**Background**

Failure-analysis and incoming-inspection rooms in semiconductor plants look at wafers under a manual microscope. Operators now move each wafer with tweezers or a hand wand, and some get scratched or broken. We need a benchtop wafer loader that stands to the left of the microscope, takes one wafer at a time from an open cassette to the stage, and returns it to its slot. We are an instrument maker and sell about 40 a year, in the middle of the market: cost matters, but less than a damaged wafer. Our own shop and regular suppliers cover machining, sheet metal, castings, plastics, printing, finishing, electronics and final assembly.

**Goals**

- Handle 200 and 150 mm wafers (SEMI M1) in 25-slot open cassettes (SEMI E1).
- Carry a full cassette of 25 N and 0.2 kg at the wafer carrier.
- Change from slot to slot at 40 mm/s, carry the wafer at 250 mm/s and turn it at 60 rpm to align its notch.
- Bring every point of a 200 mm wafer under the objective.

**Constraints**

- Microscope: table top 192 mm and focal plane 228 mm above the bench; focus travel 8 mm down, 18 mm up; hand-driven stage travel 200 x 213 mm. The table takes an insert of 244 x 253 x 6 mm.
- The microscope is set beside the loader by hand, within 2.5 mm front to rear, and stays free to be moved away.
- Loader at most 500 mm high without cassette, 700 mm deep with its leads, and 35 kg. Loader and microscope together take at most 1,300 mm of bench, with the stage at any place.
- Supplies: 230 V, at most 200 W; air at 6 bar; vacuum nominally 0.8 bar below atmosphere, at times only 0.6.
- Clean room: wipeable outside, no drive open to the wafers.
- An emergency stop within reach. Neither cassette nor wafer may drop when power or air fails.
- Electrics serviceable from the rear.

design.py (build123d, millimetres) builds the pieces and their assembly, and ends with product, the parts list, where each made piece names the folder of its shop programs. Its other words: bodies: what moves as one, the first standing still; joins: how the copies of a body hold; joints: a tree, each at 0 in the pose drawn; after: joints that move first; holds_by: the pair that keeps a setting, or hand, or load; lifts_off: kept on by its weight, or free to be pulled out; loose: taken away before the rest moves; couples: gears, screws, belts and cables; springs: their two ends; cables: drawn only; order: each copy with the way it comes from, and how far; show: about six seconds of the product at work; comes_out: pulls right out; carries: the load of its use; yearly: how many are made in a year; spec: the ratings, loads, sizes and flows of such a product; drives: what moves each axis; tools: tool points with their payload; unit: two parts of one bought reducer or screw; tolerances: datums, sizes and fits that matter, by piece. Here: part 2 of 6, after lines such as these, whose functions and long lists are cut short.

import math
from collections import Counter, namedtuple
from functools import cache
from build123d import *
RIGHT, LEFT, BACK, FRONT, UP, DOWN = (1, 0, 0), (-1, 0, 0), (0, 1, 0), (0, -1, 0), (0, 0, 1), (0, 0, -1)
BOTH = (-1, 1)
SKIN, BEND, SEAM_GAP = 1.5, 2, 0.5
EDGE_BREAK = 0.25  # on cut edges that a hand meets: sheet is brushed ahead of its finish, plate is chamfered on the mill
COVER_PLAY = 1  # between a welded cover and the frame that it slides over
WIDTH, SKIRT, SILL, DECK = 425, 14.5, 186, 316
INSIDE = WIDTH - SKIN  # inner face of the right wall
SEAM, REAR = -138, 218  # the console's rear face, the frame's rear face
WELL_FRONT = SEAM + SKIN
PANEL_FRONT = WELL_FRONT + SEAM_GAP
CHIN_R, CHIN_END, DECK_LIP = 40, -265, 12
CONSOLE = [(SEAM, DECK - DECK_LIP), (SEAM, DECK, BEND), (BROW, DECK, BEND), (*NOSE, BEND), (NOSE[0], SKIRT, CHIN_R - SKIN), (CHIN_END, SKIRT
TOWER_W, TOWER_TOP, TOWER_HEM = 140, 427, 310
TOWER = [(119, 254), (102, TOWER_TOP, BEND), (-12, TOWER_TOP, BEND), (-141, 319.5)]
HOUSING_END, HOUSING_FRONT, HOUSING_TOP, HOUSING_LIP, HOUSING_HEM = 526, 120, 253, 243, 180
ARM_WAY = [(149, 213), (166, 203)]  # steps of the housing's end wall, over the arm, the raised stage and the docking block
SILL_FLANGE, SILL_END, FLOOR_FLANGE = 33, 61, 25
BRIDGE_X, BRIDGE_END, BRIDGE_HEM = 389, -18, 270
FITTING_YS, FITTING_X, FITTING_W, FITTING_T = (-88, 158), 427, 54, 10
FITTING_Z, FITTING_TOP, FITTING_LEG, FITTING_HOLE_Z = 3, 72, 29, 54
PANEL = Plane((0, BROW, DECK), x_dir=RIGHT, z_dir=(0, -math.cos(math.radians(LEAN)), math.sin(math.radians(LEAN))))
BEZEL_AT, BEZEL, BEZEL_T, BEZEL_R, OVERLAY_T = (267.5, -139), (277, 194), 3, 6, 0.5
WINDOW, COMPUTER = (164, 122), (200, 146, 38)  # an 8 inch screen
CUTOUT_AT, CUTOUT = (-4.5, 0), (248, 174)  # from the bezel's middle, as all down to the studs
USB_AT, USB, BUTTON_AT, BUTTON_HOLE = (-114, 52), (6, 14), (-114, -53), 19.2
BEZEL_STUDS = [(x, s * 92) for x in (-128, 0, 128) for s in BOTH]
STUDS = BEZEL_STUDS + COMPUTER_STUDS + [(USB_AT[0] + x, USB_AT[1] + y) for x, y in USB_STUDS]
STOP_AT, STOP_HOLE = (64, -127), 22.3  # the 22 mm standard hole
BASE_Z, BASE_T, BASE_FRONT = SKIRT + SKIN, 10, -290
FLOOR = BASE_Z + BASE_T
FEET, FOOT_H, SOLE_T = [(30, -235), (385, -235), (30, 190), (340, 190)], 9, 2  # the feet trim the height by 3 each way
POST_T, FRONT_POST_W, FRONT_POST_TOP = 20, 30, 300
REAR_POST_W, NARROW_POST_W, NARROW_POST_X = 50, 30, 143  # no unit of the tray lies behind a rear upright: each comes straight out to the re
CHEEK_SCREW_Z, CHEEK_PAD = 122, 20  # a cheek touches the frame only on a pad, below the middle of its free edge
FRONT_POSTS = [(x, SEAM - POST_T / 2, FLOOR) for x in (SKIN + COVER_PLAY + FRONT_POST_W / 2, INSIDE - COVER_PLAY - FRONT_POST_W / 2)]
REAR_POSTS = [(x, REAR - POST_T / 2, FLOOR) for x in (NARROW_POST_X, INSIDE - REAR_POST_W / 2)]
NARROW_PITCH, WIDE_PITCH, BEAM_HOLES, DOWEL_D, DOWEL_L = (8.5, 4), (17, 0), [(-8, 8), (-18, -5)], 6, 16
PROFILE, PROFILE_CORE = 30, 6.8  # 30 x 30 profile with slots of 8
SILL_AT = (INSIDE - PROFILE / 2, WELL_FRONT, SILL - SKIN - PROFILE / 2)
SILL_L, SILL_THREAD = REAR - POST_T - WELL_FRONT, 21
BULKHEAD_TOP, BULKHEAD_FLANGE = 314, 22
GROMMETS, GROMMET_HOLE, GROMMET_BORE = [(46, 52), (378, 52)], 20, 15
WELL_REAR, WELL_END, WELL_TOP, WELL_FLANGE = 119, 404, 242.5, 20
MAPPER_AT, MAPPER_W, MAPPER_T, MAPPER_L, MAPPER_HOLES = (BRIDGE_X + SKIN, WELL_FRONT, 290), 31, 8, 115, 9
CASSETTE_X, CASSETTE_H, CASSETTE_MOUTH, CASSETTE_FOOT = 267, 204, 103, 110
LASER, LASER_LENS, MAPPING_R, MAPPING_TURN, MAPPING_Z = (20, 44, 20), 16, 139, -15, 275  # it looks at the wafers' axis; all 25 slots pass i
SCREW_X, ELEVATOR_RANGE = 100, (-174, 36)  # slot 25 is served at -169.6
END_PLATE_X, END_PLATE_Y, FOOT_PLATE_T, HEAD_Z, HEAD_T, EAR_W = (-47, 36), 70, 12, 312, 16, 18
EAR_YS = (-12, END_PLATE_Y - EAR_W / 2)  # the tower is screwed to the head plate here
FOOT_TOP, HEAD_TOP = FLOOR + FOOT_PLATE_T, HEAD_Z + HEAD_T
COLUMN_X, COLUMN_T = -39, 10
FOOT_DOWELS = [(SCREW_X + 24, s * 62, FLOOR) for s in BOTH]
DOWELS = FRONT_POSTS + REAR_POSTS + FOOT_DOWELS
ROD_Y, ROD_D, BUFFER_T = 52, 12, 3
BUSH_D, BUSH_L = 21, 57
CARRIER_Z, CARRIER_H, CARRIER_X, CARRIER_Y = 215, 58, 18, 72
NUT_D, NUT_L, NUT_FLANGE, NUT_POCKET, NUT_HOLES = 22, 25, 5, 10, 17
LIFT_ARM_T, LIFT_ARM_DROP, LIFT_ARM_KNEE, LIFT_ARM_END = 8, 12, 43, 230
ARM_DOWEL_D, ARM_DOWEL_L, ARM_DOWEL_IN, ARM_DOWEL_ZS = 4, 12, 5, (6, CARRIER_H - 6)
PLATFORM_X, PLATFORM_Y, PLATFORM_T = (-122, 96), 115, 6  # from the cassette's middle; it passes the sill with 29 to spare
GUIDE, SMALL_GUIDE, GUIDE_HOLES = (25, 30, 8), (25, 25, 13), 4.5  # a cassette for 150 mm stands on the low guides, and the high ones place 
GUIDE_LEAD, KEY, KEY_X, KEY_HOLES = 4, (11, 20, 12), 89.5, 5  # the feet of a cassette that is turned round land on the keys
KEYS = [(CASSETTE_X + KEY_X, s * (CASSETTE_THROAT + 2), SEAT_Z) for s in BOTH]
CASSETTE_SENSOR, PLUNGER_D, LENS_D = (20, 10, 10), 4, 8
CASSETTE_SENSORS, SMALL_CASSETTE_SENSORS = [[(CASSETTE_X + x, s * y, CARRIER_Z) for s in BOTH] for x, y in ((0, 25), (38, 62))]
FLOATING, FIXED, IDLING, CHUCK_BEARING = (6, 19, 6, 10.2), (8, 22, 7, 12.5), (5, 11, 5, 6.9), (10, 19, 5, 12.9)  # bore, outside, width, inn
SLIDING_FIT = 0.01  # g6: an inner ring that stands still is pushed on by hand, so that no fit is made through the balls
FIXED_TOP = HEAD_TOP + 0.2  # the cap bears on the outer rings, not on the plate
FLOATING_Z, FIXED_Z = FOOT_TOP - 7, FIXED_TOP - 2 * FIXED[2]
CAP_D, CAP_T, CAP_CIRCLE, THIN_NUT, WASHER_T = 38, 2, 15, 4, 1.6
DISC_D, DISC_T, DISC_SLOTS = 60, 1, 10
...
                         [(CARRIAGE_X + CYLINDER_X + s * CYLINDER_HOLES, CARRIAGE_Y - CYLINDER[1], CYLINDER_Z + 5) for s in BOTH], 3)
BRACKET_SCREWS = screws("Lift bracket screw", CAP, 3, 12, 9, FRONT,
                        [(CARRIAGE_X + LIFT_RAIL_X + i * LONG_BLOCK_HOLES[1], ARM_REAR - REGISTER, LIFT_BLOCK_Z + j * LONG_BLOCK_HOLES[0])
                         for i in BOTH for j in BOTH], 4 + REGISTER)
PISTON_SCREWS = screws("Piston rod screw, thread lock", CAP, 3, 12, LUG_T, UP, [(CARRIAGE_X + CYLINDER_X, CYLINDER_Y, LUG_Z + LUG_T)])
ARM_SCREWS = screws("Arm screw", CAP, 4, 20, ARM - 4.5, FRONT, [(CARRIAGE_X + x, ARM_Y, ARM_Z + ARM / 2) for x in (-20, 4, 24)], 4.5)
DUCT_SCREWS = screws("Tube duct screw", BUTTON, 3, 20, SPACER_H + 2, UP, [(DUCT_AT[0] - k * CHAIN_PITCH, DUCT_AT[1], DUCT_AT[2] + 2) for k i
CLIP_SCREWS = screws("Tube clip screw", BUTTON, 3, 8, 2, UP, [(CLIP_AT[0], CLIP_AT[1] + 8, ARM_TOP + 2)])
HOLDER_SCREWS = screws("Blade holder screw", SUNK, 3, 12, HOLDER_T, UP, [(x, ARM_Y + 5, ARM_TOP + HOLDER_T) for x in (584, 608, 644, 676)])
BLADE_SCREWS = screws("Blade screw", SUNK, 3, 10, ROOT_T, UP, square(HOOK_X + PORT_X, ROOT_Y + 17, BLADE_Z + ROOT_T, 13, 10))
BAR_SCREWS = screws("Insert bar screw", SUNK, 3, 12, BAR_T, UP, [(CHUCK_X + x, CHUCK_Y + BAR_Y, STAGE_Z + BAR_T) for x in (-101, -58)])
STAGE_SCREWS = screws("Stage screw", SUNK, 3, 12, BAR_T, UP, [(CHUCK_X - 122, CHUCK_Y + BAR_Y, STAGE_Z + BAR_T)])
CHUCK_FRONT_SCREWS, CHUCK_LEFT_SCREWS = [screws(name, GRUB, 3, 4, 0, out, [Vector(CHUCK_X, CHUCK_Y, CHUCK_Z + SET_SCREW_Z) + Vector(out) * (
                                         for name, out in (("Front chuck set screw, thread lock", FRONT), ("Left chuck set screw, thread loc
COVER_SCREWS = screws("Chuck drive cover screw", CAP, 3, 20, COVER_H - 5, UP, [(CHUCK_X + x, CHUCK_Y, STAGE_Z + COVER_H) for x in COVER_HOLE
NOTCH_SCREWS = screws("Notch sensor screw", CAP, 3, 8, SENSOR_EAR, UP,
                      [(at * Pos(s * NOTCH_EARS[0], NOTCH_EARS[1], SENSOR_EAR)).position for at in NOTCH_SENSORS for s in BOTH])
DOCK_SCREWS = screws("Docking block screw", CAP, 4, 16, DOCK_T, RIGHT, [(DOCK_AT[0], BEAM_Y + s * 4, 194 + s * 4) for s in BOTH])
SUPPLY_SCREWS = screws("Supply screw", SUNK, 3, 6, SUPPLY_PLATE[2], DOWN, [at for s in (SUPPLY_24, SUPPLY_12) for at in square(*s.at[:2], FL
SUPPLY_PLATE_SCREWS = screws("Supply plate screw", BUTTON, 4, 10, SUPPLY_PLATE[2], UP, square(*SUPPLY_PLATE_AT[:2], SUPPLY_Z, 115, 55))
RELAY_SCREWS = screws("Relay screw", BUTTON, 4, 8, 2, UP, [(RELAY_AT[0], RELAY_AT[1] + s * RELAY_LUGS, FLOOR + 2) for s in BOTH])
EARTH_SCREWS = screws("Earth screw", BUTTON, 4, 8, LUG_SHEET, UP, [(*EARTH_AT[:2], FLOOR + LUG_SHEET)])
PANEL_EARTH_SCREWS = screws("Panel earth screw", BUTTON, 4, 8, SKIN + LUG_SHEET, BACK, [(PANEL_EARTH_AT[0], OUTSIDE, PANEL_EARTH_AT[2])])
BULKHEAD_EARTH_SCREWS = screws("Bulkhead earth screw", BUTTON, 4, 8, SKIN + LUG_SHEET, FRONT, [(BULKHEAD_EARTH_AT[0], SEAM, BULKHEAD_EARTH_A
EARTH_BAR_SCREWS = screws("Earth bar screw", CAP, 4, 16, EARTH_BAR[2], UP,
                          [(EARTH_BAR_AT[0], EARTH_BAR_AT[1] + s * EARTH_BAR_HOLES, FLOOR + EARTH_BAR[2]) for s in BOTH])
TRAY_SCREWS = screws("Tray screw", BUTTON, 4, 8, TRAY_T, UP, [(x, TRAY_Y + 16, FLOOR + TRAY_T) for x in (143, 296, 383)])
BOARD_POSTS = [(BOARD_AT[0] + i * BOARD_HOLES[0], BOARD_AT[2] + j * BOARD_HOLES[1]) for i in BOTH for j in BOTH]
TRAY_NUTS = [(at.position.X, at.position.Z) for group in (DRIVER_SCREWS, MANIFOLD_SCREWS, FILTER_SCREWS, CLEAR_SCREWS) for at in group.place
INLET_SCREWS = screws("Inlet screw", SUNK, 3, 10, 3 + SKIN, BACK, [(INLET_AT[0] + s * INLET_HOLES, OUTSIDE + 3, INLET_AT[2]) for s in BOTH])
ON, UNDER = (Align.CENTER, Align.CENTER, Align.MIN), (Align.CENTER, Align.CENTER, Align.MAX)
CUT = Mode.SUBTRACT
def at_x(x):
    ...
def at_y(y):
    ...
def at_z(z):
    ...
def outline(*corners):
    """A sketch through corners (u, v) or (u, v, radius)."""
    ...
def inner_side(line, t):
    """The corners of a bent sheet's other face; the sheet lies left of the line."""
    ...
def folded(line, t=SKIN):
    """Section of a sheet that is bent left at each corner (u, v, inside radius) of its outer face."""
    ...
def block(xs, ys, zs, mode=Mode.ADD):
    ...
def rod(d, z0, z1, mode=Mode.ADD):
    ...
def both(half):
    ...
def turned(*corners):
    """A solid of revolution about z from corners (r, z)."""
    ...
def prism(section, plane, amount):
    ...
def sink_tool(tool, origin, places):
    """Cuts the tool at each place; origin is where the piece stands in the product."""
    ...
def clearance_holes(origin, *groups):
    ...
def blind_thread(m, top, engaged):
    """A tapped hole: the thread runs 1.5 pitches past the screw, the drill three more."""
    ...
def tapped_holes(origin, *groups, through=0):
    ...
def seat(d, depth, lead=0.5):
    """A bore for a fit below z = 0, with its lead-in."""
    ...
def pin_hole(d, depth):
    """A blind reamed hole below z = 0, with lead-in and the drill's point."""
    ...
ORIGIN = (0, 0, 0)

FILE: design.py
def break_edges(sheet, size, welded=None):
    """Breaks a sheet's cut edges on both faces. Round holes stay square, and so does the seam where a cheek is welded into a shell of the given line."""
    def is_skin(face):
        at = face.edges().sort_by(SortBy.LENGTH)[-1] @ 0.5
        return not sheet.part.is_inside(at - face.normal_at(at) * (SKIN + size))

    def is_seam(edge):
        return welded and abs((edge % 0.5).X) < 0.5 and seam.distance_to(tuple(edge @ 0.5)[1:]) < size

    if size:
        seam = welded and outline(*inner_side(welded, SKIN)).wire()
        borders = Counter(edge for face in sheet.faces().filter_by(is_skin) for edge in face.edges())
        chamfer([edge for edge, skins in borders.items() if skins == 1 and not edge.is_closed and not is_seam(edge)], size)


def make_console_shell(edge=EDGE_BREAK):
    with BuildPart() as shell:
        add(prism(folded(CONSOLE), at_x(0), WIDTH))
        with BuildSketch(PANEL):
            with Locations(BEZEL_AT):
                with Locations(CUTOUT_AT):
                    RectangleRounded(*CUTOUT, 4)
                with Locations(*BEZEL_STUDS):
                    Circle(CLEARANCE[3] / 2 + 0.3)
            with Locations(STOP_AT):
                Circle(STOP_HOLE / 2)
        extrude(amount=-SKIN, mode=CUT)
        with BuildSketch(at_z(SKIRT)):  # the chin slides under its screws' heads, so that two screws at the sides free the console
            with Locations(*[(at.position.X, CHIN_END) for at in CHIN_SCREWS.places]):
                SlotOverall(34, SHOULDER_D + 1.5, rotation=90)
                Rectangle(9, 9, rotation=45)
        extrude(amount=SKIN, mode=CUT)
        break_edges(shell, edge, CONSOLE)
    return shell.part


def make_console_cheek(edge=EDGE_BREAK):
    lip, *inner, chin = inner_side(CONSOLE, SKIN)
    with BuildPart() as cheek:
        add(prism(outline((WELL_FRONT, SKIRT), (WELL_FRONT, lip[1]), lip, *inner, chin, (CHIN_END, SKIRT)), at_x(0), SKIN))
        clearance_holes(ORIGIN, LEFT_CHEEK_SCREWS)
        break_edges(cheek, edge, CONSOLE)
    return cheek.part


def make_tower_shell(edge=EDGE_BREAK):
    with BuildPart() as shell:
        with BuildSketch(at_x(0)):
            add(folded(TOWER))
        extrude(amount=TOWER_W)
        break_edges(shell, edge, TOWER)
    return shell.part


def make_tower_cheek(edge=EDGE_BREAK):
    inner = inner_side(TOWER, SKIN)
    with BuildPart() as cheek:
        with BuildSketch(at_x(0)):
            add(outline(*inner, (inner[-1][0], inner[0][1])))
            with Locations((PANEL_FRONT, TOWER_HEM)):
                Rectangle(WIDTH, TOWER_TOP, align=Align.MIN, mode=Mode.INTERSECT)
            with Locations(*[(at.position.Y, at.position.Z) for at in TOWER_RIGHT_SCREWS.places]):
                Circle(SHOULDER_D / 2 + 0.25, mode=CUT)
        extrude(amount=SKIN)
        break_edges(cheek, edge, TOWER)
    return cheek.part


def make_left_panel(edge=EDGE_BREAK):
    (y0, z0), (y1, z1, _) = inner_side(TOWER, SKIN + 0.3)[:2]
    under_tower = [(y0 + (y1 - y0) * (z - z0) / (z1 - z0), z) for z in (HOUSING_TOP, TOWER_HEM - SEAM_GAP)]
    with BuildPart() as panel:
        add(prism(outline((PANEL_FRONT, SKIRT), (OUTSIDE, SKIRT, 1), (OUTSIDE, HOUSING_TOP, BEND + SKIN), (*under_tower[0], 1), under_tower[1],
                          (PANEL_FRONT, TOWER_HEM - SEAM_GAP)), at_x(0), SKIN))
        clearance_holes(ORIGIN, LEFT_PANEL_SCREWS)
        break_edges(panel, edge)
    return panel.part


RIGHT_PANEL_AT = (WIDTH, 0, 0)


def make_right_panel(edge=EDGE_BREAK):
    relief = SILL - BEND - 2 * SKIN
    with BuildPart() as panel:
        add(prism(folded([(-FLOOR_FLANGE, SKIRT), (0, SKIRT, BEND), (0, SILL, BEND), (-SILL_FLANGE, SILL)]), at_y(OUTSIDE), OUTSIDE - PANEL_FRONT))
        block((-SILL_FLANGE, 0), (SILL_END, OUTSIDE), (relief, SILL), CUT)
        block((-SKIN, 0), (SILL_END + BEND, WEB_Y - 1), (relief, SILL))  # the wall runs on where the sill's flange ends
        block((-SKIN, 0), (WEB_Y - 1, OUTSIDE), (BEAM_Z - SEAM_GAP, SILL), CUT)  # the slide beam passes here
        clearance_holes(RIGHT_PANEL_AT, RIGHT_PANEL_SCREWS, FITTING_SCREWS)
        break_edges(panel, edge)
    return panel.part


REAR_PANEL_AT = (0, OUTSIDE, 0)


def make_rear_panel(edge=EDGE_BREAK):
    left, right, top, flange = SKIN + SEAM_GAP, INSIDE - SEAM_GAP, HOUSING_HEM - SEAM_GAP, WIDTH - FLOOR_FLANGE - 1
    with BuildPart() as panel:
        with BuildSketch(at_y(0)):
            add(outline((left, SKIRT), (flange, SKIRT), (flange, BASE_Z + SEAM_GAP), (right, BASE_Z + SEAM_GAP, 3), (right, top), (left, top)))
            with Locations(INLET_AT[::2]):
                RectangleRounded(*INLET_CUT, 2, mode=CUT)
            for (x, _, z), d in [*[(at, UNION_D) for at in UNIONS], (REGULATOR_AT, REGULATOR_D), (SOCKET_AT, SOCKET_D)]:
                with Locations((x, z)):
                    Circle(d / 2 + 0.15, mode=CUT)
            with Locations(VENTS_AT), GridLocations(VENT_PITCH, 0, VENTS, 1):
                SlotOverall(*VENT, rotation=90, mode=CUT)
        extrude(amount=SKIN)
        clearance_holes(REAR_PANEL_AT, REAR_PANEL_SCREWS, INLET_SCREWS, PANEL_EARTH_SCREWS)
        break_edges(panel, edge)
    return panel.part


def make_arm_housing(edge=EDGE_BREAK):
    top_end = HOUSING_END - BEND - SKIN
    y0, y1 = HOUSING_FRONT + BEND + 2 * SKIN, OUTSIDE - BEND - 2 * SKIN
    with BuildPart() as housing:
        add(prism(folded([(OUTSIDE, HOUSING_HEM), (OUTSIDE, HOUSING_TOP, BEND), (HOUSING_FRONT, HOUSING_TOP, BEND), (HOUSING_FRONT, HOUSING_LIP)]), at_x(SKIN),
                  top_end - 2 * SKIN))
        (way, sole), (step, hem) = ARM_WAY
        add(prism(folded([(HOUSING_END, hem), (HOUSING_END, HOUSING_TOP, BEND), (top_end - SKIN, HOUSING_TOP)]), at_y(y1), y1 - y0))  # end wall
        add(prism(outline((y0, hem), (step, hem), (step, sole, 2), (way, sole), (way, HOUSING_LIP, 2), (y0, HOUSING_LIP)), at_x(HOUSING_END), -SKIN), mode=CUT)
        clearance_holes(ORIGIN, HOUSING_SCREWS, TUBE_GUIDE_SCREWS)
        break_edges(housing, edge)
    return housing.part


BRIDGE_AT = (BRIDGE_X, 0, 0)


def make_mapper_cover():
    w, top_end = WIDTH - BRIDGE_X, BRIDGE_END - BEND - SKIN
    x0, x1 = BEND + 2 * SKIN, w - BEND - 2 * SKIN
    with BuildPart() as cover:
        add(prism(folded([(w, BRIDGE_HEM), (w, DECK, BEND), (0, DECK, BEND), (0, BRIDGE_HEM)]), at_y(top_end - SKIN), top_end - SKIN - PANEL_FRONT))
        add(prism(folded([(BRIDGE_END, BRIDGE_HEM), (BRIDGE_END, DECK, BEND), (top_end - SKIN, DECK)]), at_x(x0), x1 - x0))  # end wall
        with BuildSketch(at_x(0)):  # the laser looks through here
            with Locations(((BRIDGE_X - CASSETTE_X) * math.tan(math.radians(MAPPING_TURN)), BRIDGE_HEM)):
                RectangleRounded(LENS_D + 4, 2 * (MAPPING_Z - BRIDGE_HEM) + LENS_D + 4, 3)
        extrude(amount=SKIN, mode=CUT)
        clearance_holes(BRIDGE_AT, BRIDGE_SCREWS)
    return cover.part


def make_bezel():
    with BuildPart() as bezel:
        with BuildSketch():
            add(bezel_face())
            with Locations(*STUDS):
                Circle(1.5, mode=CUT)
        extrude(amount=BEZEL_T)
    return bezel.part


def bezel_face():
    with BuildSketch() as face:
        RectangleRounded(*BEZEL, BEZEL_R)
        RectangleRounded(*WINDOW, 1, mode=CUT)
        with Locations(USB_AT):
            RectangleRounded(USB[0] + 0.6, USB[1] + 0.6, 0.5, mode=CUT)
        with Locations(BUTTON_AT):
            Circle(BUTTON_HOLE / 2, mode=CUT)
    return face.sketch


def make_overlay():
    with BuildPart() as overlay:
        extrude(bezel_face(), amount=OVERLAY_T)
    return overlay.part


FITTINGS = [(FITTING_X, y, FITTING_Z) for y in FITTING_YS]


def make_side_fitting():
    r, top = FITTING_W / 2, FITTING_TOP - FITTING_Z
    with BuildPart() as fitting:
        with BuildSketch(at_x(0)):
            Rectangle(FITTING_W, top - r, align=(Align.CENTER, Align.MIN))
            with Locations((0, top - r)):
                Circle(r)
            with Locations((0, FITTING_HOLE_Z - FITTING_Z)):
                Circle(2.5, mode=CUT)  # M5
        extrude(amount=FITTING_T)
        block((-FITTING_LEG, 0), both(r), (0, SKIRT - FITTING_Z))
        tapped_holes(FITTINGS[0], FITTING_SCREWS, through=SKIRT - FITTING_Z)
    return fitting.part


# ================================================================ frame
BASE_AT = (0, 0, BASE_Z)


def make_base_plate(edge=EDGE_BREAK):
    left, right, step = SKIN + COVER_PLAY, INSIDE - COVER_PLAY, INSIDE - BEND  # clear of the console's cheeks and of the right panel's bend
    with BuildPart() as base:
        add(prism(outline((left, BASE_FRONT, 6), (right, BASE_FRONT, 6), (right, SEAM - 4, 4), (step, SEAM, 8), (step, REAR, 1), (SKIN, REAR, 1),
                          (SKIN, SEAM + 12, 4), (left, SEAM + 6, 8)), at_z(0), BASE_T))
        with Locations(*FEET):
            rod(8, 0, BASE_T, CUT)
        with Locations(*[(x, y, BASE_T) for x, y, _ in DOWELS]):
            add(seat(DOWEL_D, BASE_T, 0.4), mode=CUT)
        clearance_holes(BASE_AT, UPRIGHT_SCREWS, FITTING_SCREWS)
        tapped_holes(BASE_AT, CHIN_SCREWS, ELEVATOR_SCREWS, WELL_SCREWS, TRAY_SCREWS, SUPPLY_PLATE_SCREWS, RELAY_SCREWS, EARTH_SCREWS, EARTH_BAR_SCREWS,
                     BEAM_SENSOR_SCREWS, through=BASE_T)
        tapped_holes(BASE_AT, LEFT_PANEL_SCREWS, REAR_PANEL_SCREWS)
        if edge:
            under, *_, top = base.faces().filter_by(Plane.XY).sort_by(Axis.Z)
            mouths = [rim.edge() for rim in under.inner_wires() if round(rim.length / math.pi, 1) in (*PITCH, DOWEL_D, COUNTERBORE[UPRIGHT_SCREWS.m])]
            chamfer([*under.outer_wire().edges(), *top.outer_wire().edges(), *mouths], edge)
    return base.part


def dowel_hole():
    with Locations(facing(ORIGIN, DOWN)):
        add(pin_hole(DOWEL_D, DOWEL_L / 2 + 1), mode=CUT)


def make_front_upright():
    half, z = FRONT_POST_W / 2, CHEEK_SCREW_Z - FLOOR
    side = [(half, 0), (half, z - CHEEK_PAD, 12), *[(half + COVER_PLAY, z + s * CHEEK_PAD / 2, 12) for s in BOTH], (half, z + CHEEK_PAD, 12),
            (half, FRONT_POST_TOP - FLOOR)]
    with BuildPart() as post:
        add(prism(outline(*side, *[(-x, *rest) for x, *rest in reversed(side)]), at_y(POST_T / 2), POST_T))
        chamfer(post.edges().group_by(Axis.Y)[0], COVER_PLAY)  # leads the cheek onto its pad
        dowel_hole()
        tapped_holes(FRONT_POSTS[0], LEFT_CHEEK_SCREWS)
        tapped_holes(FRONT_POSTS[1], RIGHT_CHEEK_SCREWS, UPRIGHT_SCREWS, BULKHEAD_SCREWS)
        clearance_holes(FRONT_POSTS[1], SILL_FRONT_SCREWS, MAPPER_SCREWS)
    return post.part


def make_rear_upright():
    with BuildPart() as post:
        Box(REAR_POST_W, POST_T, BEAM_Z - FLOOR, align=ON)
        dowel_hole()
        tapped_holes(REAR_POSTS[1], UPRIGHT_SCREWS, BEAM_SCREWS, RIGHT_PANEL_SCREWS, REAR_PANEL_SCREWS)
        clearance_holes(REAR_POSTS[1], SILL_REAR_SCREWS)
    return post.part


def make_narrow_rear_upright():
    with BuildPart() as post:
        Box(NARROW_POST_W, POST_T, BEAM_Z - FLOOR, align=ON)
        dowel_hole()
        tapped_holes(REAR_POSTS[0], UPRIGHT_SCREWS, BEAM_SCREWS, REAR_PANEL_SCREWS)
    return post.part


def sill_section():
    with BuildSketch() as section:
        RectangleRounded(PROFILE, PROFILE, BEND)
        with PolarLocations(PROFILE / 2, 4):
            Polygon((0, 4), (-2, 4), (-2, 8), (-4.5, 8), (-9, 3.5), (-9, -3.5), (-4.5, -8), (-2, -8), (-2, -4), (0, -4), align=None, mode=CUT)
        Circle(PROFILE_CORE / 2, mode=CUT)
    return section.sketch


def make_sill_rail():
    with BuildPart() as rail:
        add(prism(sill_section(), at_y(0), -SILL_L))
        tapped_holes(SILL_AT, SILL_FRONT_SCREWS, SILL_REAR_SCREWS, through=SILL_THREAD)
    return rail.part


BULKHEAD_AT = (0, SEAM, 0)


def make_bulkhead(edge=EDGE_BREAK):
    with BuildPart() as wall:
        add(prism(folded([(SKIN, BULKHEAD_FLANGE), (SKIN, 0, BEND), (INSIDE - COVER_PLAY, 0)]), at_z(FLOOR), BULKHEAD_TOP - FLOOR))
        with Locations(*[facing((x, 0, z), BACK) for x, z in GROMMETS]):
            rod(GROMMET_HOLE, 0, SKIN, CUT)
        with Locations(*[facing((SKIN, y - SEAM, z), RIGHT) for y, z in BULKHEAD_NUTS]):
            rod(CLINCH[4][2], 0, SKIN, CUT)
        clearance_holes(BULKHEAD_AT, BULKHEAD_SCREWS, SILL_FRONT_SCREWS, MAPPER_SCREWS, BULKHEAD_EARTH_SCREWS)
        break_edges(wall, edge)
    return wall.part


WELL_AT = (0, WELL_REAR, FLOOR)


def make_well_wall():
    x0 = DUST_X + SKIN
    with BuildPart() as wall:
        add(prism(folded([(SKIN - WELL_FLANGE, 0), (SKIN, 0, BEND), (SKIN, WELL_TOP - FLOOR)]), at_x(x0), WELL_END - x0))
        block((INSIDE - PROFILE - SKIN, WELL_END), (-WELL_FLANGE, SKIN), (0, SILL + 1 - FLOOR), CUT)  # the sill rail and the signal cables pass here
        clearance_holes(WELL_AT, WELL_SCREWS)
    return wall.part


TRAY_AT = (0, TRAY_Y, FLOOR)


def make_tray():
    with BuildPart() as tray:
        add(prism(folded([(0, TRAY_TOP - FLOOR), (0, 0, BEND), (TRAY_FLANGE, 0)], TRAY_T), at_x(TRAY_X[0]), TRAY_X[1] - TRAY_X[0]))
        with Locations((CLEAR_SENSOR_AT[0], 0, -FLOOR)):  # tab for the sensor under the arm
            block(both(CLEAR_HOLES[0] + 7), (0, TRAY_T), (TRAY_TOP, CLEAR_SENSOR_AT[2] + 7))
        with Locations(*[facing((x, 0, z - FLOOR), BACK) for x, z in TRAY_NUTS + BOARD_POSTS]):
            rod(CLINCH[3][2], 0, TRAY_T, CUT)
        clearance_holes(TRAY_AT, TRAY_SCREWS)
    return tray.part


def make_supply_plate():
    with BuildPart() as plate:
        with BuildSketch():
            RectangleRounded(*SUPPLY_PLATE[:2], 4)
        extrude(amount=SUPPLY_PLATE[2])
        clearance_holes(SUPPLY_PLATE_AT, SUPPLY_SCREWS, SUPPLY_PLATE_SCREWS)
    return plate.part


def make_mapper_arm():
    with BuildPart() as arm:
        block((0, MAPPER_W), (0, MAPPER_L), (0, MAPPER_T))
        tapped_holes(MAPPER_AT, MAPPER_SCREWS, BRIDGE_SCREWS)
        tapped_holes(MAPPER_AT, LASER_SCREWS, through=MAPPER_T)
    return arm.part


# ================================================================ elevator
def on_screw(z, x=0, y=0):
    return SCREW_X + x, y, z


def make_foot_plate():
    at = on_screw(FLOOR)
    with BuildPart() as plate:
        block(END_PLATE_X, both(END_PLATE_Y), (0, FOOT_PLATE_T))
        fillet(plate.edges().filter_by(Axis.Z), 2)
        with Locations((0, 0, FOOT_PLATE_T)):
            add(seat(FLOATING[1] - 0.01, FOOT_TOP - FLOATING_Z), mode=CUT)
        rod(16, 0, FOOT_PLATE_T, CUT)
        with Locations(*[(0, s * ROD_Y, FOOT_PLATE_T) for s in BOTH]):
            add(seat(ROD_D, FOOT_PLATE_T), mode=CUT)
        sink_tool(seat(DOWEL_D, FOOT_PLATE_T, 0.4), at, [facing(dowel, DOWN) for dowel in FOOT_DOWELS])
        clearance_holes(at, COLUMN_FOOT_SCREWS, ELEVATOR_SCREWS)
        tapped_holes(at, ROD_FRONT_SCREWS, ROD_REAR_SCREWS, through=END_PLATE_Y - ROD_Y)
        tapped_holes(at, DUST_SCREWS)
    return plate.part

def make_head_plate():
    at, (x0, x1), ear, y = on_screw(HEAD_Z), END_PLATE_X, SKIN - SCREW_X, END_PLATE_Y
    y0, y1, y2, _ = [middle + s * EAR_W / 2 for middle in EAR_YS for s in BOTH]
    with BuildPart() as plate:
        add(prism(outline((x1, -y, 2), (x1, y, 2), (ear, y, 2), (ear, y2, 2), (x0, y2, 9), (x0, y1, 9), (ear, y1, 2), (ear, y0, 2), (x0, y0, 9), (x0, -y, 2)),
                  at_z(0), HEAD_T))
        with Locations((0, 0, HEAD_T)):
            add(seat(FIXED[1], HEAD_TOP - FIXED_Z), mode=CUT)
        rod(19, 0, HEAD_T, CUT)
        with Locations(*[facing((0, s * ROD_Y, 0), DOWN) for s in BOTH]):
            add(seat(ROD_D, HEAD_T), mode=CUT)
        clearance_holes(at, COLUMN_HEAD_SCREWS)
        tapped_holes(at, CAP_SCREWS, STEP_SENSOR_SCREWS, TOWER_LEFT_SCREWS, TOWER_RIGHT_SCREWS)
        tapped_holes(at, ROD_FRONT_SCREWS, ROD_REAR_SCREWS, through=END_PLATE_Y - ROD_Y)
        sink_tool(blind_thread(4, 0, 8), at, [Pos(p) for p in PILLARS])
    return plate.part


def make_column_plate():
    at, height = on_screw(FOOT_TOP, COLUMN_X), HEAD_Z - FOOT_TOP
    with BuildPart() as plate:
        with BuildSketch(at_x(-COLUMN_T / 2)):
            with Locations((0, height / 2)):
                Rectangle(2 * END_PLATE_Y, height)
                with GridLocations(0, 96, 1, 2):
                    RectangleRounded(80, 76, 12, mode=CUT)  # hand holes
        extrude(amount=COLUMN_T)
        tapped_holes(at, COLUMN_FOOT_SCREWS, COLUMN_HEAD_SCREWS)
        tapped_holes(at, LIMIT_SCREWS, through=COLUMN_T)
    return plate.part


def make_carrier():
    at = on_screw(CARRIER_Z)
    with BuildPart() as carrier:
        block(both(CARRIER_X), both(CARRIER_Y), (0, CARRIER_H))
        block(both(CARRIER_X), both(NUT_HOLES + 8), (0, NUT_POCKET), CUT)
        rod(NUT_D + 0.5, 0, CARRIER_H, CUT)
        with Locations(*[(0, s * ROD_Y, CARRIER_H) for s in BOTH]):
            add(seat(BUSH_D + 0.03, CARRIER_H), mode=CUT)
        sink_tool(pin_hole(ARM_DOWEL_D, ARM_DOWEL_IN + 1), at, ARM_DOWELS)
        tapped_holes(at, NUT_SCREWS, FRONT_ARM_SCREWS, REAR_ARM_SCREWS, VANE_SCREWS)
    return carrier.part


PLATFORM_ARMS = [on_screw(CARRIER_Z, y=CARRIER_Y + LIFT_ARM_T), on_screw(CARRIER_Z, y=-CARRIER_Y)]


def make_platform_arm():
    with BuildPart() as arm:
        add(prism(outline((-CARRIER_X, 0, 2), (CARRIER_X, -LIFT_ARM_DROP, 10), (LIFT_ARM_END, -LIFT_ARM_DROP, 5), (LIFT_ARM_END, 0), (LIFT_ARM_KNEE - 4, 0, 6),
                          (CARRIER_X + 2, CARRIER_H, 4), (-CARRIER_X, CARRIER_H, 2)), at_y(0), LIFT_ARM_T))
        with Locations(*[facing((0, 0, z), BACK) for z in ARM_DOWEL_ZS]):
            add(seat(ARM_DOWEL_D, LIFT_ARM_T, 0.4), mode=CUT)
        clearance_holes(PLATFORM_ARMS[0], REAR_ARM_SCREWS)
        tapped_holes(PLATFORM_ARMS[0], PLATFORM_SCREWS, through=LIFT_ARM_DROP)
    return arm.part


PLATFORM_AT = (CASSETTE_X, 0, CARRIER_Z)


def make_platform():
    with BuildPart() as plate:
        with BuildSketch():
            with Locations((sum(PLATFORM_X) / 2, 0)):
                RectangleRounded(PLATFORM_X[1] - PLATFORM_X[0], 2 * PLATFORM_Y, 10)
            with GridLocations(120, 0, 2, 1):
                RectangleRounded(52, 110, 12, mode=CUT)  # clean air falls through these, and the beam for small wafers rises through one
            with Locations(*[(x - CASSETTE_X, y) for x, y, _ in CASSETTE_SENSORS + SMALL_CASSETTE_SENSORS]):
                Circle(PLUNGER_D / 2 + 0.75, mode=CUT)
        extrude(amount=PLATFORM_T)
        clearance_holes(PLATFORM_AT, PLATFORM_SCREWS)
        tapped_holes(PLATFORM_AT, GUIDE_SCREWS, SMALL_GUIDE_SCREWS, KEY_SCREWS, CASSETTE_SENSOR_SCREWS, through=PLATFORM_T)
    return plate.part


def make_cassette_guide(size=GUIDE):
    with BuildPart() as guide:
        Box(*size, align=ON)
        fillet(guide.edges().filter_by(Axis.Z), GUIDE_LEAD + 1)
        chamfer(guide.edges().group_by(Axis.Z)[-1], GUIDE_LEAD)  # leads the cassette's crossbar in
        for width, z in ((CLEARANCE[3], 0), (COUNTERBORE[3], GUIDE_SCREWS.grip)):
            with BuildSketch(at_z(z)):
                with GridLocations(0, 2 * GUIDE_HOLES, 1, 2):
                    SlotCenterToCenter(3, width)
            extrude(amount=size[2], mode=CUT)
    return guide.part


def make_small_cassette_guide():
    return make_cassette_guide(SMALL_GUIDE)


def make_cassette_key():
    with BuildPart() as key:
        Box(*KEY, align=ON)
        fillet(key.edges().filter_by(Axis.Z), 2)
        clearance_holes(KEYS[0], KEY_SCREWS)
    return key.part


def make_bearing_cap():
    with BuildPart() as cap:
        rod(CAP_D, 0, CAP_T)
        rod(19, 0, CAP_T, CUT)
        clearance_holes(on_screw(FIXED_TOP), CAP_SCREWS)
    return cap.part


def make_step_disc():
    with BuildPart() as disc:
        with BuildSketch():
            Circle(DISC_D / 2)
            Circle(4.1, mode=CUT)
            with PolarLocations(DISC_D / 2 - 5, DISC_SLOTS):
                RectangleRounded(6, 8, 1, mode=CUT)  # open for half of each pitch
        extrude(amount=DISC_T)
    return disc.part


def make_elevator_motor_plate():
    with BuildPart() as plate:
        with BuildSketch():
            RectangleRounded(2 * PILLAR_XY + 14, 2 * PILLAR_XY + 14, 7)
        extrude(amount=MOTOR_PLATE_T)
        with Locations((0, 0, MOTOR_PLATE_T)):
            add(seat(MOTOR_PILOT + 0.1, MOTOR_PLATE_T), mode=CUT)
        clearance_holes(on_screw(ELEVATOR_MOTOR_Z - MOTOR_PLATE_T), PILLAR_SCREWS, ELEVATOR_MOTOR_SCREWS)
    return plate.part


VANE_AT = on_screw(VANE_Z, -CARRIER_X, VANE_Y + SKIN)


def make_elevator_flag():
    with BuildPart() as flag:
        add(prism(folded([(0, -20), (0, 0, BEND), (-VANE_REACH, 0)]), at_z(0), VANE_H))
        clearance_holes(VANE_AT, VANE_SCREWS)
    return flag.part


DUST_AT = (DUST_X, 0, 0)


def make_dust_plate():
    with BuildPart() as plate:
        with BuildSketch(at_x(0)):
            add(outline((PANEL_FRONT, FLOOR), (WELL_REAR - SEAM_GAP, FLOOR), (WELL_REAR - SEAM_GAP, 240), (109, HEAD_TOP, 3), (-123, HEAD_TOP, 3),
                        (PANEL_FRONT, TOWER_HEM)))
            with Locations(*[(s * (CARRIER_Y + LIFT_ARM_T / 2), 0) for s in BOTH]):
                SlotOverall(2 * DUST_SLOT_TOP, LIFT_ARM_T + 3, rotation=90, mode=CUT)
            with Locations(*[(at.position.Y, at.position.Z) for at in TOWER_RIGHT_SCREWS.places]):
                Circle(2.1, mode=CUT)  # the screws' shoulders clamp the plate
        extrude(amount=SKIN)
        clearance_holes(DUST_AT, DUST_SCREWS)
    return plate.part


# ================================================================ transfer slide and lift
BEAM_AT = (0, REAR, BEAM_Z)


def make_slide_beam():
    shoulder = RAIL_Z - RAIL_W / 2  # the rail lies against it
    section = [(REAR, BEAM_Z), (REAR, BEAM_TOP), (RAIL_Y, BEAM_TOP), (RAIL_Y, shoulder), (RAIL_Y - 2, shoulder), (RAIL_Y - 2, HEAD_UNDER), (WEB_Y, HEAD_UNDER),
               (WEB_Y, BEAM_Z)]
    with BuildPart() as beam:
        add(prism(outline(*[(y - REAR, z - BEAM_Z) for y, z in section]), at_x(SKIN), BEAM_END - SKIN))
        recess = IDLER_SEAT - BEAM_Z
        add(prism(outline((IDLER_RECESS_X - recess, 0), (BEAM_END, 0), (BEAM_END, recess), (IDLER_RECESS_X, recess, 9)), at_y(0), REAR - WEB_Y), mode=CUT)
        with Locations(*[(x, BEAM_Y - REAR) for x in CABLE_HOLES]):
            rod(CABLE_HOLE_D, 0, BEAM_TOP - BEAM_Z, CUT)
        clearance_holes(BEAM_AT, BEAM_SCREWS)
        tapped_holes(BEAM_AT, RAIL_SCREWS, MOTOR_PLATE_SCREWS, IDLER_SCREWS, SLIDE_SENSOR_SCREWS, SHELF_SCREWS, HOUSING_SCREWS, LEFT_PANEL_SCREWS, DOCK_SCREWS)
        sink_tool(blind_thread(3, 0, 6), BEAM_AT, BUMPERS)
    return beam.part


SLIDE_MOTOR_AT = (DRIVE_X, RAIL_Y, SLIDE_MOTOR_Z)


def make_slide_motor_plate():
    with BuildPart() as plate:
        add(prism(outline((-23, -23, 4), (23, -23, 4), (52, 10, 4), (52, REAR - RAIL_Y, 2), (-23, REAR - RAIL_Y, 2)), at_z(0), MOTOR_PLATE_T))
        with Locations(facing(ORIGIN, DOWN)):
            add(seat(MOTOR_PILOT + 0.1, MOTOR_PLATE_T), mode=CUT)
        clearance_holes(SLIDE_MOTOR_AT, SLIDE_MOTOR_SCREWS, MOTOR_PLATE_SCREWS)
    return plate.part


IDLER_AT = (IDLER_X, RAIL_Y, IDLER_SEAT)


def make_idler_plate():
    web, rear = WEB_Y + 1 - RAIL_Y, REAR - 1 - RAIL_Y
    with BuildPart() as plate:
        with BuildSketch():
            add(outline((-10, -9, 4), (14, -9, 4), (14, rear, 2), (-33, rear, 2), (-33, web, 2), (-10, web, 6)))
            with Locations(*[(at.position.X - IDLER_X, BEAM_Y - RAIL_Y) for at in IDLER_SCREWS.places]):
                SlotCenterToCenter(6, CLEARANCE[4], mode=CUT)  # to tension the belt
        extrude(amount=-IDLER_PLATE_T)
        add(seat(IDLER_FOOT_D, IDLER_PLATE_T, 0.3), mode=CUT)
    return plate.part


CLIP_Z = IDLER_Z + IDLER.face + 2 * IDLER.lip + 0.1


def chamfered(r, z0, z1, lead, at_start):
    """The corners (r, z) of a round seat with a chamfer at its free end."""
    return [(r - lead, z0), (r, z0 + lead), (r, z1)] if at_start else [(r, z0), (r, z1 - lead), (r - lead, z1)]


CLIP_GROOVE = (2, CLIP_Z - IDLER_SEAT, CLIP_Z - IDLER_SEAT + 0.75)  # DIN 6799 4
PIN_COLLAR, PIN_SHOULDER = (5, 0, 0.6), (3.4, IDLER_Z - IDLER_SEAT)  # the shoulder touches the inner ring only
PIN_FOOT = chamfered(IDLER_FOOT_D / 2 + 0.015, -IDLER_PLATE_T, 0, 0.3, True)
PIN_JOURNAL = [(PIN_SHOULDER[0], PIN_COLLAR[2]), PIN_SHOULDER, *chamfered((IDLING[0] - SLIDING_FIT) / 2, PIN_SHOULDER[1], CLIP_GROOVE[1] + 2.2, 0.3, False)]
IDLER_SPACER = (IDLING[0] + 0.1, 2 * PIN_SHOULDER[0], IDLER.face + 2 * IDLER.lip - 2 * IDLING[2])  # between the inner rings


def stepped(foot, collar, journal, *grooves):
    """A pin with a foot to press in, a collar (r, z0, z1), a journal and grooves (r, z0, z1)."""
    r, z0, z1 = collar
    with BuildPart() as pin:
        add(turned((0, foot[0][1]), *foot, (r, z0), (r, z1), *journal, (0, journal[-1][1])))
        for root, g0, g1 in grooves:
            add(turned((root, g0), (r, g0), (r, g1), (root, g1)), mode=CUT)
    return pin.part


def make_idler_pin():
    with BuildPart() as pin:
        add(stepped(PIN_FOOT, PIN_COLLAR, PIN_JOURNAL, CLIP_GROOVE))
    return pin.part


def make_idler_spacer():
    return make_ring(*IDLER_SPACER)


CARRIAGE_AT = (CARRIAGE_X, CARRIAGE_Y, CARRIAGE_Z)


def make_carriage_plate():
    pad, (x0, x1) = BELT_RUN - HTD3.back - CARRIAGE_Y, CARRIAGE_ENDS
    top, boss, datum = CARRIAGE_TOP - CARRIAGE_Z, CHAIN_AT[2] - CARRIAGE_Z, RAIL_Z - BLOCK_W / 2 - CARRIAGE_Z
    with BuildPart() as plate:
        add(prism(outline((x0, 0, 3), (x1, 0, 3), (x1, boss, 3), (CHAIN_BOSS_X, boss), (CHAIN_BOSS_X, top, 3), (x0, top, 3)), at_y(CARRIAGE_T), CARRIAGE_T))
        block(both(JAW_HALF), (CARRIAGE_T, pad), (0, JAW_TOP - CARRIAGE_Z))  # the belt's back lies on this pad
        for s in BOTH:
            block([s * x for x in LEDGE_X], (CARRIAGE_T, CARRIAGE_T + REGISTER), (datum - LEDGE_H, datum))  # datum ledge under a slide block
        with Locations((LIFT_RAIL_X, 0)):
            block((-RAIL_W / 2, RAIL_W / 2 + DATUM_ROOM), (0, REGISTER), (0, top), CUT)  # the lift rail's groove
        clearance_holes(CARRIAGE_AT, CARRIAGE_SCREWS, JAW_SCREWS)
        tapped_holes(CARRIAGE_AT, LIFT_RAIL_SCREWS, CYLINDER_SCREWS, through=pad)
        tapped_holes(CARRIAGE_AT, FLAG_SCREWS, CHAIN_SCREWS)
    return plate.part


JAW_AT = (CARRIAGE_X, BELT_RUN - HTD3.back, CARRIAGE_Z)
JAW_PHASE = (DRIVE_X - CARRIAGE_X) % HTD3.pitch - HTD3.pitch / 2  # the belt's tooth nearest the jaw's middle


def make_belt_jaw():
    land, depth, step = HTD3.back + HTD3.land, JAW_Y - JAW_AT[1], JAW_STEP - CARRIAGE_Z
    with BuildPart() as jaw:
        block(both(JAW_HALF), (0, depth), (0, JAW_TOP - CARRIAGE_Z))
        block(both(JAW_HALF), (0, land), (0, step), CUT)
        with BuildSketch(at_y(0)):  # grooves for nine teeth of the 3 mm belt
            with Locations((JAW_PHASE, 0)), GridLocations(HTD3.pitch, 0, 9, 1):
                RectangleRounded(HTD3.root + 0.1, 2 * step, 0.8)
        extrude(amount=-land - HTD3.tooth - 0.1, mode=CUT)
        tapped_holes(JAW_AT, JAW_SCREWS, through=depth)
    return jaw.part


ON_CARRIAGE = (CARRIAGE_X, CARRIAGE_Y, CARRIAGE_TOP)


def make_slide_flag():
    with BuildPart() as flag:
        block(FLAG_X, (REGISTER + 0.5, SLIDE_SENSOR_Y - 1 - CARRIAGE_Y), (0, FLAG_T))
        fillet(flag.edges().filter_by(Axis.Z), 1)
        clearance_holes(ON_CARRIAGE, FLAG_SCREWS)
    return flag.part


BRACKET_AT = (CARRIAGE_X, ARM_REAR, BRACKET_Z)


def make_lift_bracket():
    height, pad = LUG_Z + LUG_T - BRACKET_Z, LIFT_RAIL_Y - RAIL_STACK - ARM_REAR
    with BuildPart() as bracket:
        block(BRACKET_X, (-REGISTER, BRACKET_T), (0, height))
        with Locations((LIFT_RAIL_X, 0)):  # seat of the block, and its groove
            block(both(LIFT_RAIL_X - BRACKET_X[0]), (0, pad + REGISTER), (0, height))
            block((-BLOCK_W / 2, BLOCK_W / 2 + DATUM_ROOM), (pad, pad + REGISTER), (0, height), CUT)
        with Locations((0, 0, ARM_Z + ARM / 2 - BRACKET_Z)):
            block(BRACKET_X, (-REGISTER, 0), both((ARM + REGISTER_PLAY) / 2), CUT)  # the arm's groove
        block((CYLINDER_X - 9, BRACKET_X[1]), (0, CARRIAGE_Y - 3 - ARM_REAR), (height - LUG_T, height))  # lug over the piston rod and its spring
        clearance_holes(BRACKET_AT, BRACKET_SCREWS, PISTON_SCREWS)
        tapped_holes(BRACKET_AT, ARM_SCREWS, through=pad)
    return bracket.part


def make_lift_spring():
    with BuildPart() as spring:
        rod(SPRING_D, 0, SPRING_L)
        rod(SPRING_D - 2 * SPRING_WIRE, 0, SPRING_L, CUT)
    return spring.part


SHELF_AT = (SHELF_X[0], SHELF_Y, BEAM_TOP)


def make_chain_shelf():
    length, under = SHELF_X[1] - SHELF_X[0], SHELF_T - SHELF_LIP[1]
    with BuildPart() as shelf:
        block((0, length), both(SHELF_W / 2), (0, SHELF_T))
        block((0, length), (-SHELF_W / 2 - SHELF_LIP[0], 0), (under, SHELF_T))  # the lip carries the chain's bend and its moving run
        with BuildSketch():  # way of the left limit sensor's lead
            with Locations((0, BEAM_Y - SHELF_Y)):
                SlotCenterToCenter(2 * (CABLE_HOLES[0] + 2 - SHELF_X[0]), SHELF_GROOVE)
        extrude(amount=under, mode=CUT)
        clearance_holes(SHELF_AT, SHELF_SCREWS)
        tapped_holes(SHELF_AT, ANCHOR_SCREWS, through=SHELF_T)
    return shelf.part


def make_tube_guide():
    with BuildPart() as guide:
        Box(*TUBE_GUIDE, align=UNDER)
        fillet(guide.edges().filter_by(Axis.Z), 6)
        tapped_holes(TUBE_GUIDE_AT, TUBE_GUIDE_SCREWS, through=TUBE_GUIDE[2])
    return guide.part


# ================================================================ arm and blade
ARM_AT = (ARM_X[0], ARM_Y, ARM_Z)


def make_arm():
    with BuildPart() as arm:
        block((0, ARM_X[1] - ARM_X[0]), (0, ARM), (0, ARM))
        clearance_holes(ARM_AT, ARM_SCREWS)
        tapped_holes(ARM_AT, DUCT_SCREWS, CLIP_SCREWS, HOLDER_SCREWS)
    return arm.part


SPACER_AT = (SPACER_X[0], ARM_Y, ARM_TOP)


def make_duct_spacer():
    with BuildPart() as spacer:
        block((0, SPACER_X[1] - SPACER_X[0]), (0, ARM), (0, SPACER_H))
        clearance_holes(SPACER_AT, DUCT_SCREWS)
    return spacer.part


HOLDER_AT = (HOOK_X, 0, ARM_TOP)


def make_blade_holder():
    height, elbow = BLADE_Z - ARM_TOP, ELBOW_X - HOOK_X
    with BuildPart() as holder:
        add(prism(outline((HOLDER_X - HOOK_X, ARM_Y, 1), (ROOT_X[0], ARM_Y, 4), (ROOT_X[0], ROOT_Y, 1), (ROOT_X[1], ROOT_Y, 1), (ROOT_X[1], HOLDER_REAR, 1),
                          (HOLDER_X - HOOK_X, HOLDER_REAR, 1)), at_z(0), height))
        block((0, ROOT_X[0]), (ROOT_Y, HOLDER_REAR), (HOLDER_T, height), CUT)
        with BuildSketch():  # vacuum groove, closed by the arm
            with Locations(((elbow + PORT_X) / 2, VACUUM_Y)):
                SlotCenterToCenter(PORT_X - elbow, 6)
        extrude(amount=1.5, mode=CUT)
        with Locations((elbow, VACUUM_Y)):
            rod(5, 0, HOLDER_T, CUT)  # M5 port
        with Locations((PORT_X, VACUUM_Y)):
            rod(2, 0, height, CUT)
            rod(PORT_RING + 2 * PORT_CORD, height + LID_SINK - PORT_GLAND, height, CUT)  # the O-ring's seat
        clearance_holes(HOLDER_AT, HOLDER_SCREWS)
        tapped_holes(HOLDER_AT, BLADE_SCREWS, through=height)
    return holder.part


def polar(r, angle):
    return r * math.cos(math.radians(angle)), r * math.sin(math.radians(angle))


def channel(width):
    # the vacuum's way from the blade's root round the hook
    with BuildLine() as way:
        FilletPolyline((PORT_X, VACUUM_Y), (PORT_X, CHANNEL_R), (0, CHANNEL_R), radius=12)
        CenterArc((0, 0), CHANNEL_R, 90, CHANNEL_END - 90)
    with BuildSketch() as strip:
        SlotArc(way.wire(), width)
    return strip.sketch


def hook_face():
    back = HOOK_SHIFT + HOOK_OUT
    with BuildSketch() as hook:
        with Locations((HOOK_SHIFT, HOOK_SHIFT)):
            Circle(HOOK_OUT)
        add(outline((HOOK_TIP, -back), (back + 1, -back), (back + 1, HOOK_IN), (0, HOOK_IN), (HOOK_TIP, 0)), mode=CUT)
        Circle(HOOK_IN, mode=CUT)
        add(outline((HOOK_SHIFT, HOOK_IN), (ROOT_X[1], HOOK_IN, 3), (ROOT_X[1], HOLDER_REAR, 1), (ROOT_X[0], HOLDER_REAR, 1), (ROOT_X[0], ROOT_Y, 4),
                    (ROOT_STEPS[1], ROOT_Y, 3), (ROOT_STEPS[0], back, 6), (HOOK_SHIFT, back)))
        fillet(hook.vertices().filter_by(lambda v: abs(v.X - HOOK_TIP) < 0.01 and v.Y < 0), 4)
    return hook.sketch


BLADE_AT = (HOOK_X, 0, BLADE_Z)


def make_blade():
    with BuildPart() as blade:
        extrude(hook_face(), amount=ROOT_T)
        for x, t in zip(ROOT_STEPS, (BLADE_T, SHANK_T)):
            block((-HOOK_OUT, x), (-HOOK_OUT, HOLDER_REAR), (t, ROOT_T), CUT)
        extrude(channel(LID_W + 0.2), amount=LID_SINK + LID_T + BOND_LINE, mode=CUT)
        extrude(channel(CHANNEL_W), amount=CHANNEL_H, mode=CUT)
        with Locations(*[polar(CHANNEL_R, angle) for angle in PAD_PORTS]):
            rod(1.5, 0, BLADE_T, CUT)
        clearance_holes(BLADE_AT, BLADE_SCREWS)
    return blade.part


def make_blade_lid():
    with BuildPart() as lid:
        extrude(channel(LID_W), amount=LID_T)
        with Locations((PORT_X, VACUUM_Y)):
            rod(2, 0, LID_T, CUT)
    return lid.part


def make_hook_pad():
    back = HOOK_SHIFT + HOOK_OUT - 1
    with BuildLine() as groove:
        Line((PAD_END - 12, CHANNEL_R), (0, CHANNEL_R))
        CenterArc((0, 0), CHANNEL_R, 90, 85)
    with BuildPart() as pad:
        with BuildSketch():
            with Locations((HOOK_SHIFT, HOOK_SHIFT)):
                Circle(HOOK_OUT - 1)
            add(outline((HOOK_SHIFT, 0), (PAD_END, 0), (PAD_END, back), (HOOK_SHIFT, back)))
            add(outline((-back, -18), (0, -4), (0, HOOK_IN + 1), (PAD_END - 4, HOOK_IN + 1), (PAD_END, back), (-back, back)), mode=Mode.INTERSECT)
            Circle(HOOK_IN + 1, mode=CUT)
            SlotArc(groove.wire(), CHANNEL_W + 1, mode=CUT)
        extrude(amount=PAD_T)
    return pad.part


def make_tip_pad():
    with BuildPart() as pad:
        rod(TIP_PAD_D, 0, PAD_T)
        rod(TIP_PAD_D - 7, 0, PAD_T, CUT)
    return pad.part


# ================================================================ chuck
def on_chuck(z, x=0, y=0):
    return CHUCK_X + x, CHUCK_Y + y, z

def make_stage_insert():
    at = on_chuck(STAGE_Z)
    with BuildPart() as insert:
        with BuildSketch():
            with Locations((sum(INSERT_X) / 2 - CHUCK_X, sum(INSERT_Y) / 2 - CHUCK_Y)):
                RectangleRounded(INSERT_X[1] - INSERT_X[0], INSERT_Y[1] - INSERT_Y[0], 2)
            with Locations(LEAD_SLOT_AT):
                SlotOverall(30, 12, rotation=90, mode=CUT)
            with Locations((CHUCK_MOTOR_X, 0)):  # the motor slides, to tension the belt
                SlotCenterToCenter(TENSION, CHUCK_PINION.flange + 1, mode=CUT)
                with GridLocations(0, 2 * MOTOR_EARS, 1, 2):
                    SlotCenterToCenter(TENSION, CLEARANCE[3], mode=CUT)
        extrude(amount=-INSERT_T)
        add(seat(CHUCK_BEARING[0], INSERT_T, 0.4), mode=CUT)
        tapped_holes(at, BAR_SCREWS, NOTCH_SCREWS, COVER_SCREWS, through=INSERT_T)
    return insert.part


def round_both_pulleys(r1, r2):
    """A face that is bounded like a belt round the chuck's pulley and the motor's."""
    lean = math.degrees(math.acos((r1 - r2) / CHUCK_MOTOR_X))
    (x1, y1), (x2, y2) = polar(r1, lean), polar(r2, lean)
    with BuildSketch() as face:
        with BuildLine():
            ThreePointArc((x1, y1), (-r1, 0), (x1, -y1))
            Line((x1, -y1), (CHUCK_MOTOR_X + x2, -y2))
            ThreePointArc((CHUCK_MOTOR_X + x2, -y2), (CHUCK_MOTOR_X + r2, 0), (CHUCK_MOTOR_X + x2, y2))
            Line((CHUCK_MOTOR_X + x2, y2), (x1, y1))
        make_face()
    return face.sketch


def make_chuck_drive_cover():  # keeps the belt's dust from the wafer
    with BuildPart() as cover:
        extrude(round_both_pulleys(*COVER_RS), amount=COVER_H, dir=UP)
        with BuildSketch():
            add(round_both_pulleys(*[r - COVER_WALL for r in COVER_RS]))
            with Locations((sum(COVER_HOLES) / 2, 0)):  # a boss for the screws, inside the belt
                SlotCenterToCenter(COVER_HOLES[1] - COVER_HOLES[0], 9, mode=CUT)
        extrude(amount=COVER_H - COVER_WALL, mode=CUT)
        rod(CHUCK_D + 1, 0, COVER_H, CUT)
        clearance_holes(on_chuck(STAGE_Z), COVER_SCREWS)
    return cover.part


def make_insert_bar():
    with BuildPart() as bar:
        block(BAR_X, (BAR_Y - BAR_W / 2, BAR_Y + BAR_W / 2), (0, BAR_T))
        fillet(bar.edges().filter_by(Axis.Z), 1)
        clearance_holes(on_chuck(STAGE_Z), BAR_SCREWS, STAGE_SCREWS)
    return bar.part


POST_UNDER = CHUCK_Z - STAGE_Z + INSERT_T
POST_COLLAR, SEAL_GROOVE, POST_BORE = (6.4, STAGE_Z - CHUCK_Z, 0), (3, SEAL_Z - 0.7, SEAL_Z + 0.7), 3  # the groove is for an O-ring 6 x 1
CHUCK_BEARING_ZS = (0, CHUCK_BEARING[2] + CHUCK_SPACER[2])
BEARING_STACK = CHUCK_BEARING_ZS[1] + CHUCK_BEARING[2]
CIRCLIP_Z = BEARING_STACK + WAVE_WASHER[2] + PRELOAD_SHIM[2]
CIRCLIP_GROOVE, JOURNAL_L = (CIRCLIP_ROOT / 2, CIRCLIP_Z - 0.1, CIRCLIP_Z + CIRCLIP_T), CIRCLIP_Z + CIRCLIP_T + 1.2
POST_FOOT = chamfered(CHUCK_BEARING[0] / 2 + 0.015, -POST_UNDER, POST_COLLAR[1], 0.4, True)
POST_JOURNAL = [*chamfered((CHUCK_BEARING[0] - SLIDING_FIT) / 2, 0, JOURNAL_L, 0.4, False), *chamfered(SEAL_BORE / 2 - 0.05, JOURNAL_L, SEAL_Z + 3, 0.4, False)]


def make_chuck_post():
    with BuildPart() as post:
        add(stepped(POST_FOOT, POST_COLLAR, POST_JOURNAL, SEAL_GROOVE, CIRCLIP_GROOVE))
        with Locations(facing((0, 0, -POST_UNDER), DOWN)):
            add(blind_thread(5, 0, 4), mode=CUT)
        rod(POST_BORE, -POST_UNDER, SEAL_Z + 3, CUT)
    return post.part


HUB_SEAT, HUB_SPIGOT = CHUCK_BEARING[1] / 2 - 0.005, HUB_D / 2 - 0.01
HUB_OUTSIDE = [*chamfered(CHUCK_PULLEY.bore / 2 - 0.015, 0, PULLEY_SEAT, 0.4, True), *chamfered(HUB_SPIGOT, PULLEY_SEAT, HUB_L, 0.4, False)]
HUB_INSIDE = [(HUB_SEAT + 0.4, 0), (HUB_SEAT, 0.4), (HUB_SEAT, BEARING_STACK), (HUB_THROAT / 2, BEARING_STACK), (HUB_THROAT / 2, HUB_L)]
HUB_GROOVE = (SET_SCREW_Z - 1.5, SET_SCREW_Z + 1.5)


def make_chuck_hub():  # open at both ends: the bearings are pressed in by their outer rings, and then slide onto the post
    with BuildPart() as hub:
        add(turned(*HUB_OUTSIDE, *reversed(HUB_INSIDE)))
        add(turned(*[(SET_SCREW_R, z) for z in reversed(HUB_GROOVE)], *[(HUB_D / 2, z) for z in HUB_GROOVE]), mode=CUT)
    return hub.part


def make_chuck_spacer():  # between the outer rings
    return make_ring(*CHUCK_SPACER)


CHUCK_AT = on_chuck(CHUCK_Z + HUB_L - SKIRT_L)
CHUCK_H, CHUCK_RINGS, CHUCK_GROOVE = CHUCK_TOP - CHUCK_AT[2], (8, 14), (2, 0.5)
CHUCK_OUTSIDE = chamfered(CHUCK_D / 2, 0, CHUCK_H, 0.4, True)
CHUCK_INSIDE = [(HUB_D / 2 + 0.4, 0), (HUB_D / 2, 0.4), (HUB_D / 2, SKIRT_L), (SEAL_BORE / 2 + 0.5, SKIRT_L), (SEAL_BORE / 2, SKIRT_L + 1.2),
                (SEAL_BORE / 2, SKIRT_L + 7)]


def make_chuck():  # it lifts off the hub, which lays the seal open
    with BuildPart() as chuck:
        add(turned(*CHUCK_OUTSIDE, (0, CHUCK_H), (0, CHUCK_INSIDE[-1][1]), *reversed(CHUCK_INSIDE)))
        rod(POST_BORE, 0, CHUCK_H, CUT)
        width, depth = CHUCK_GROOVE
        with BuildSketch(at_z(CHUCK_H)):  # vacuum grooves
            for r in reversed(CHUCK_RINGS):
                Circle(r + width / 2)
                Circle(r - width / 2, mode=CUT)
            for angle in (0, 90):
                Rectangle(2 * CHUCK_RINGS[-1], width, rotation=angle)
        extrude(amount=-depth, mode=CUT)
        with Locations(*[Pos(-Vector(CHUCK_AT)) * at for at in CHUCK_FRONT_SCREWS.places + CHUCK_LEFT_SCREWS.places]):
            rod(3, -4, 1, CUT)  # M3
    return chuck.part


def make_docking_block():  # it also keeps the table's corner off idler and housing at every focus
    z0, z1 = [z - DOCK_Z for z in DOCK_LEVELS]
    with BuildPart() as dock:
        block((-DOCK_T, 0), (DOCK_FRONT, REAR + 1 - DOCK_Y), (z0, z1))
        add(prism(outline(*RAMP, (FINGER_L, FINGER_Y + FINGER_T), (0, FINGER_Y + FINGER_T)), at_z(z0), z1 - z0))
        with Locations(facing(ORIGIN, LEFT)):
            rod(3, 0, DOCK_T, CUT)  # M3, for the pin
        with Locations(facing((0, MAGNET_Y, 0), LEFT)):
            rod(MAGNET[0] + 0.1, 0, MAGNET[1] + MAGNET_GAP, CUT)
            rod(3.2, 0, DOCK_T, CUT)  # lets the glue's air out
        with Locations(facing((0, DOCK_SENSOR_Y, 0), LEFT)):
            rod(DOCK_SENSOR[0] + 0.1, 0, DOCK_T, CUT)
        with Locations((-DOCK_T / 2, DOCK_SENSOR_Y)):
            rod(3, z0, 0, CUT)
        clearance_holes(DOCK_AT, DOCK_SCREWS)
    return dock.part


def make_docking_plate():  # on the table's edge: it takes the pin, the magnet pulls it and the sensor sees it
    with BuildPart() as plate:
        with BuildSketch():
            RectangleRounded(*STRIKER[:2], 1)
            SlotOverall(*STRIKER_SLOT, rotation=90, mode=CUT)
        extrude(amount=STRIKER[2])
    return plate.part
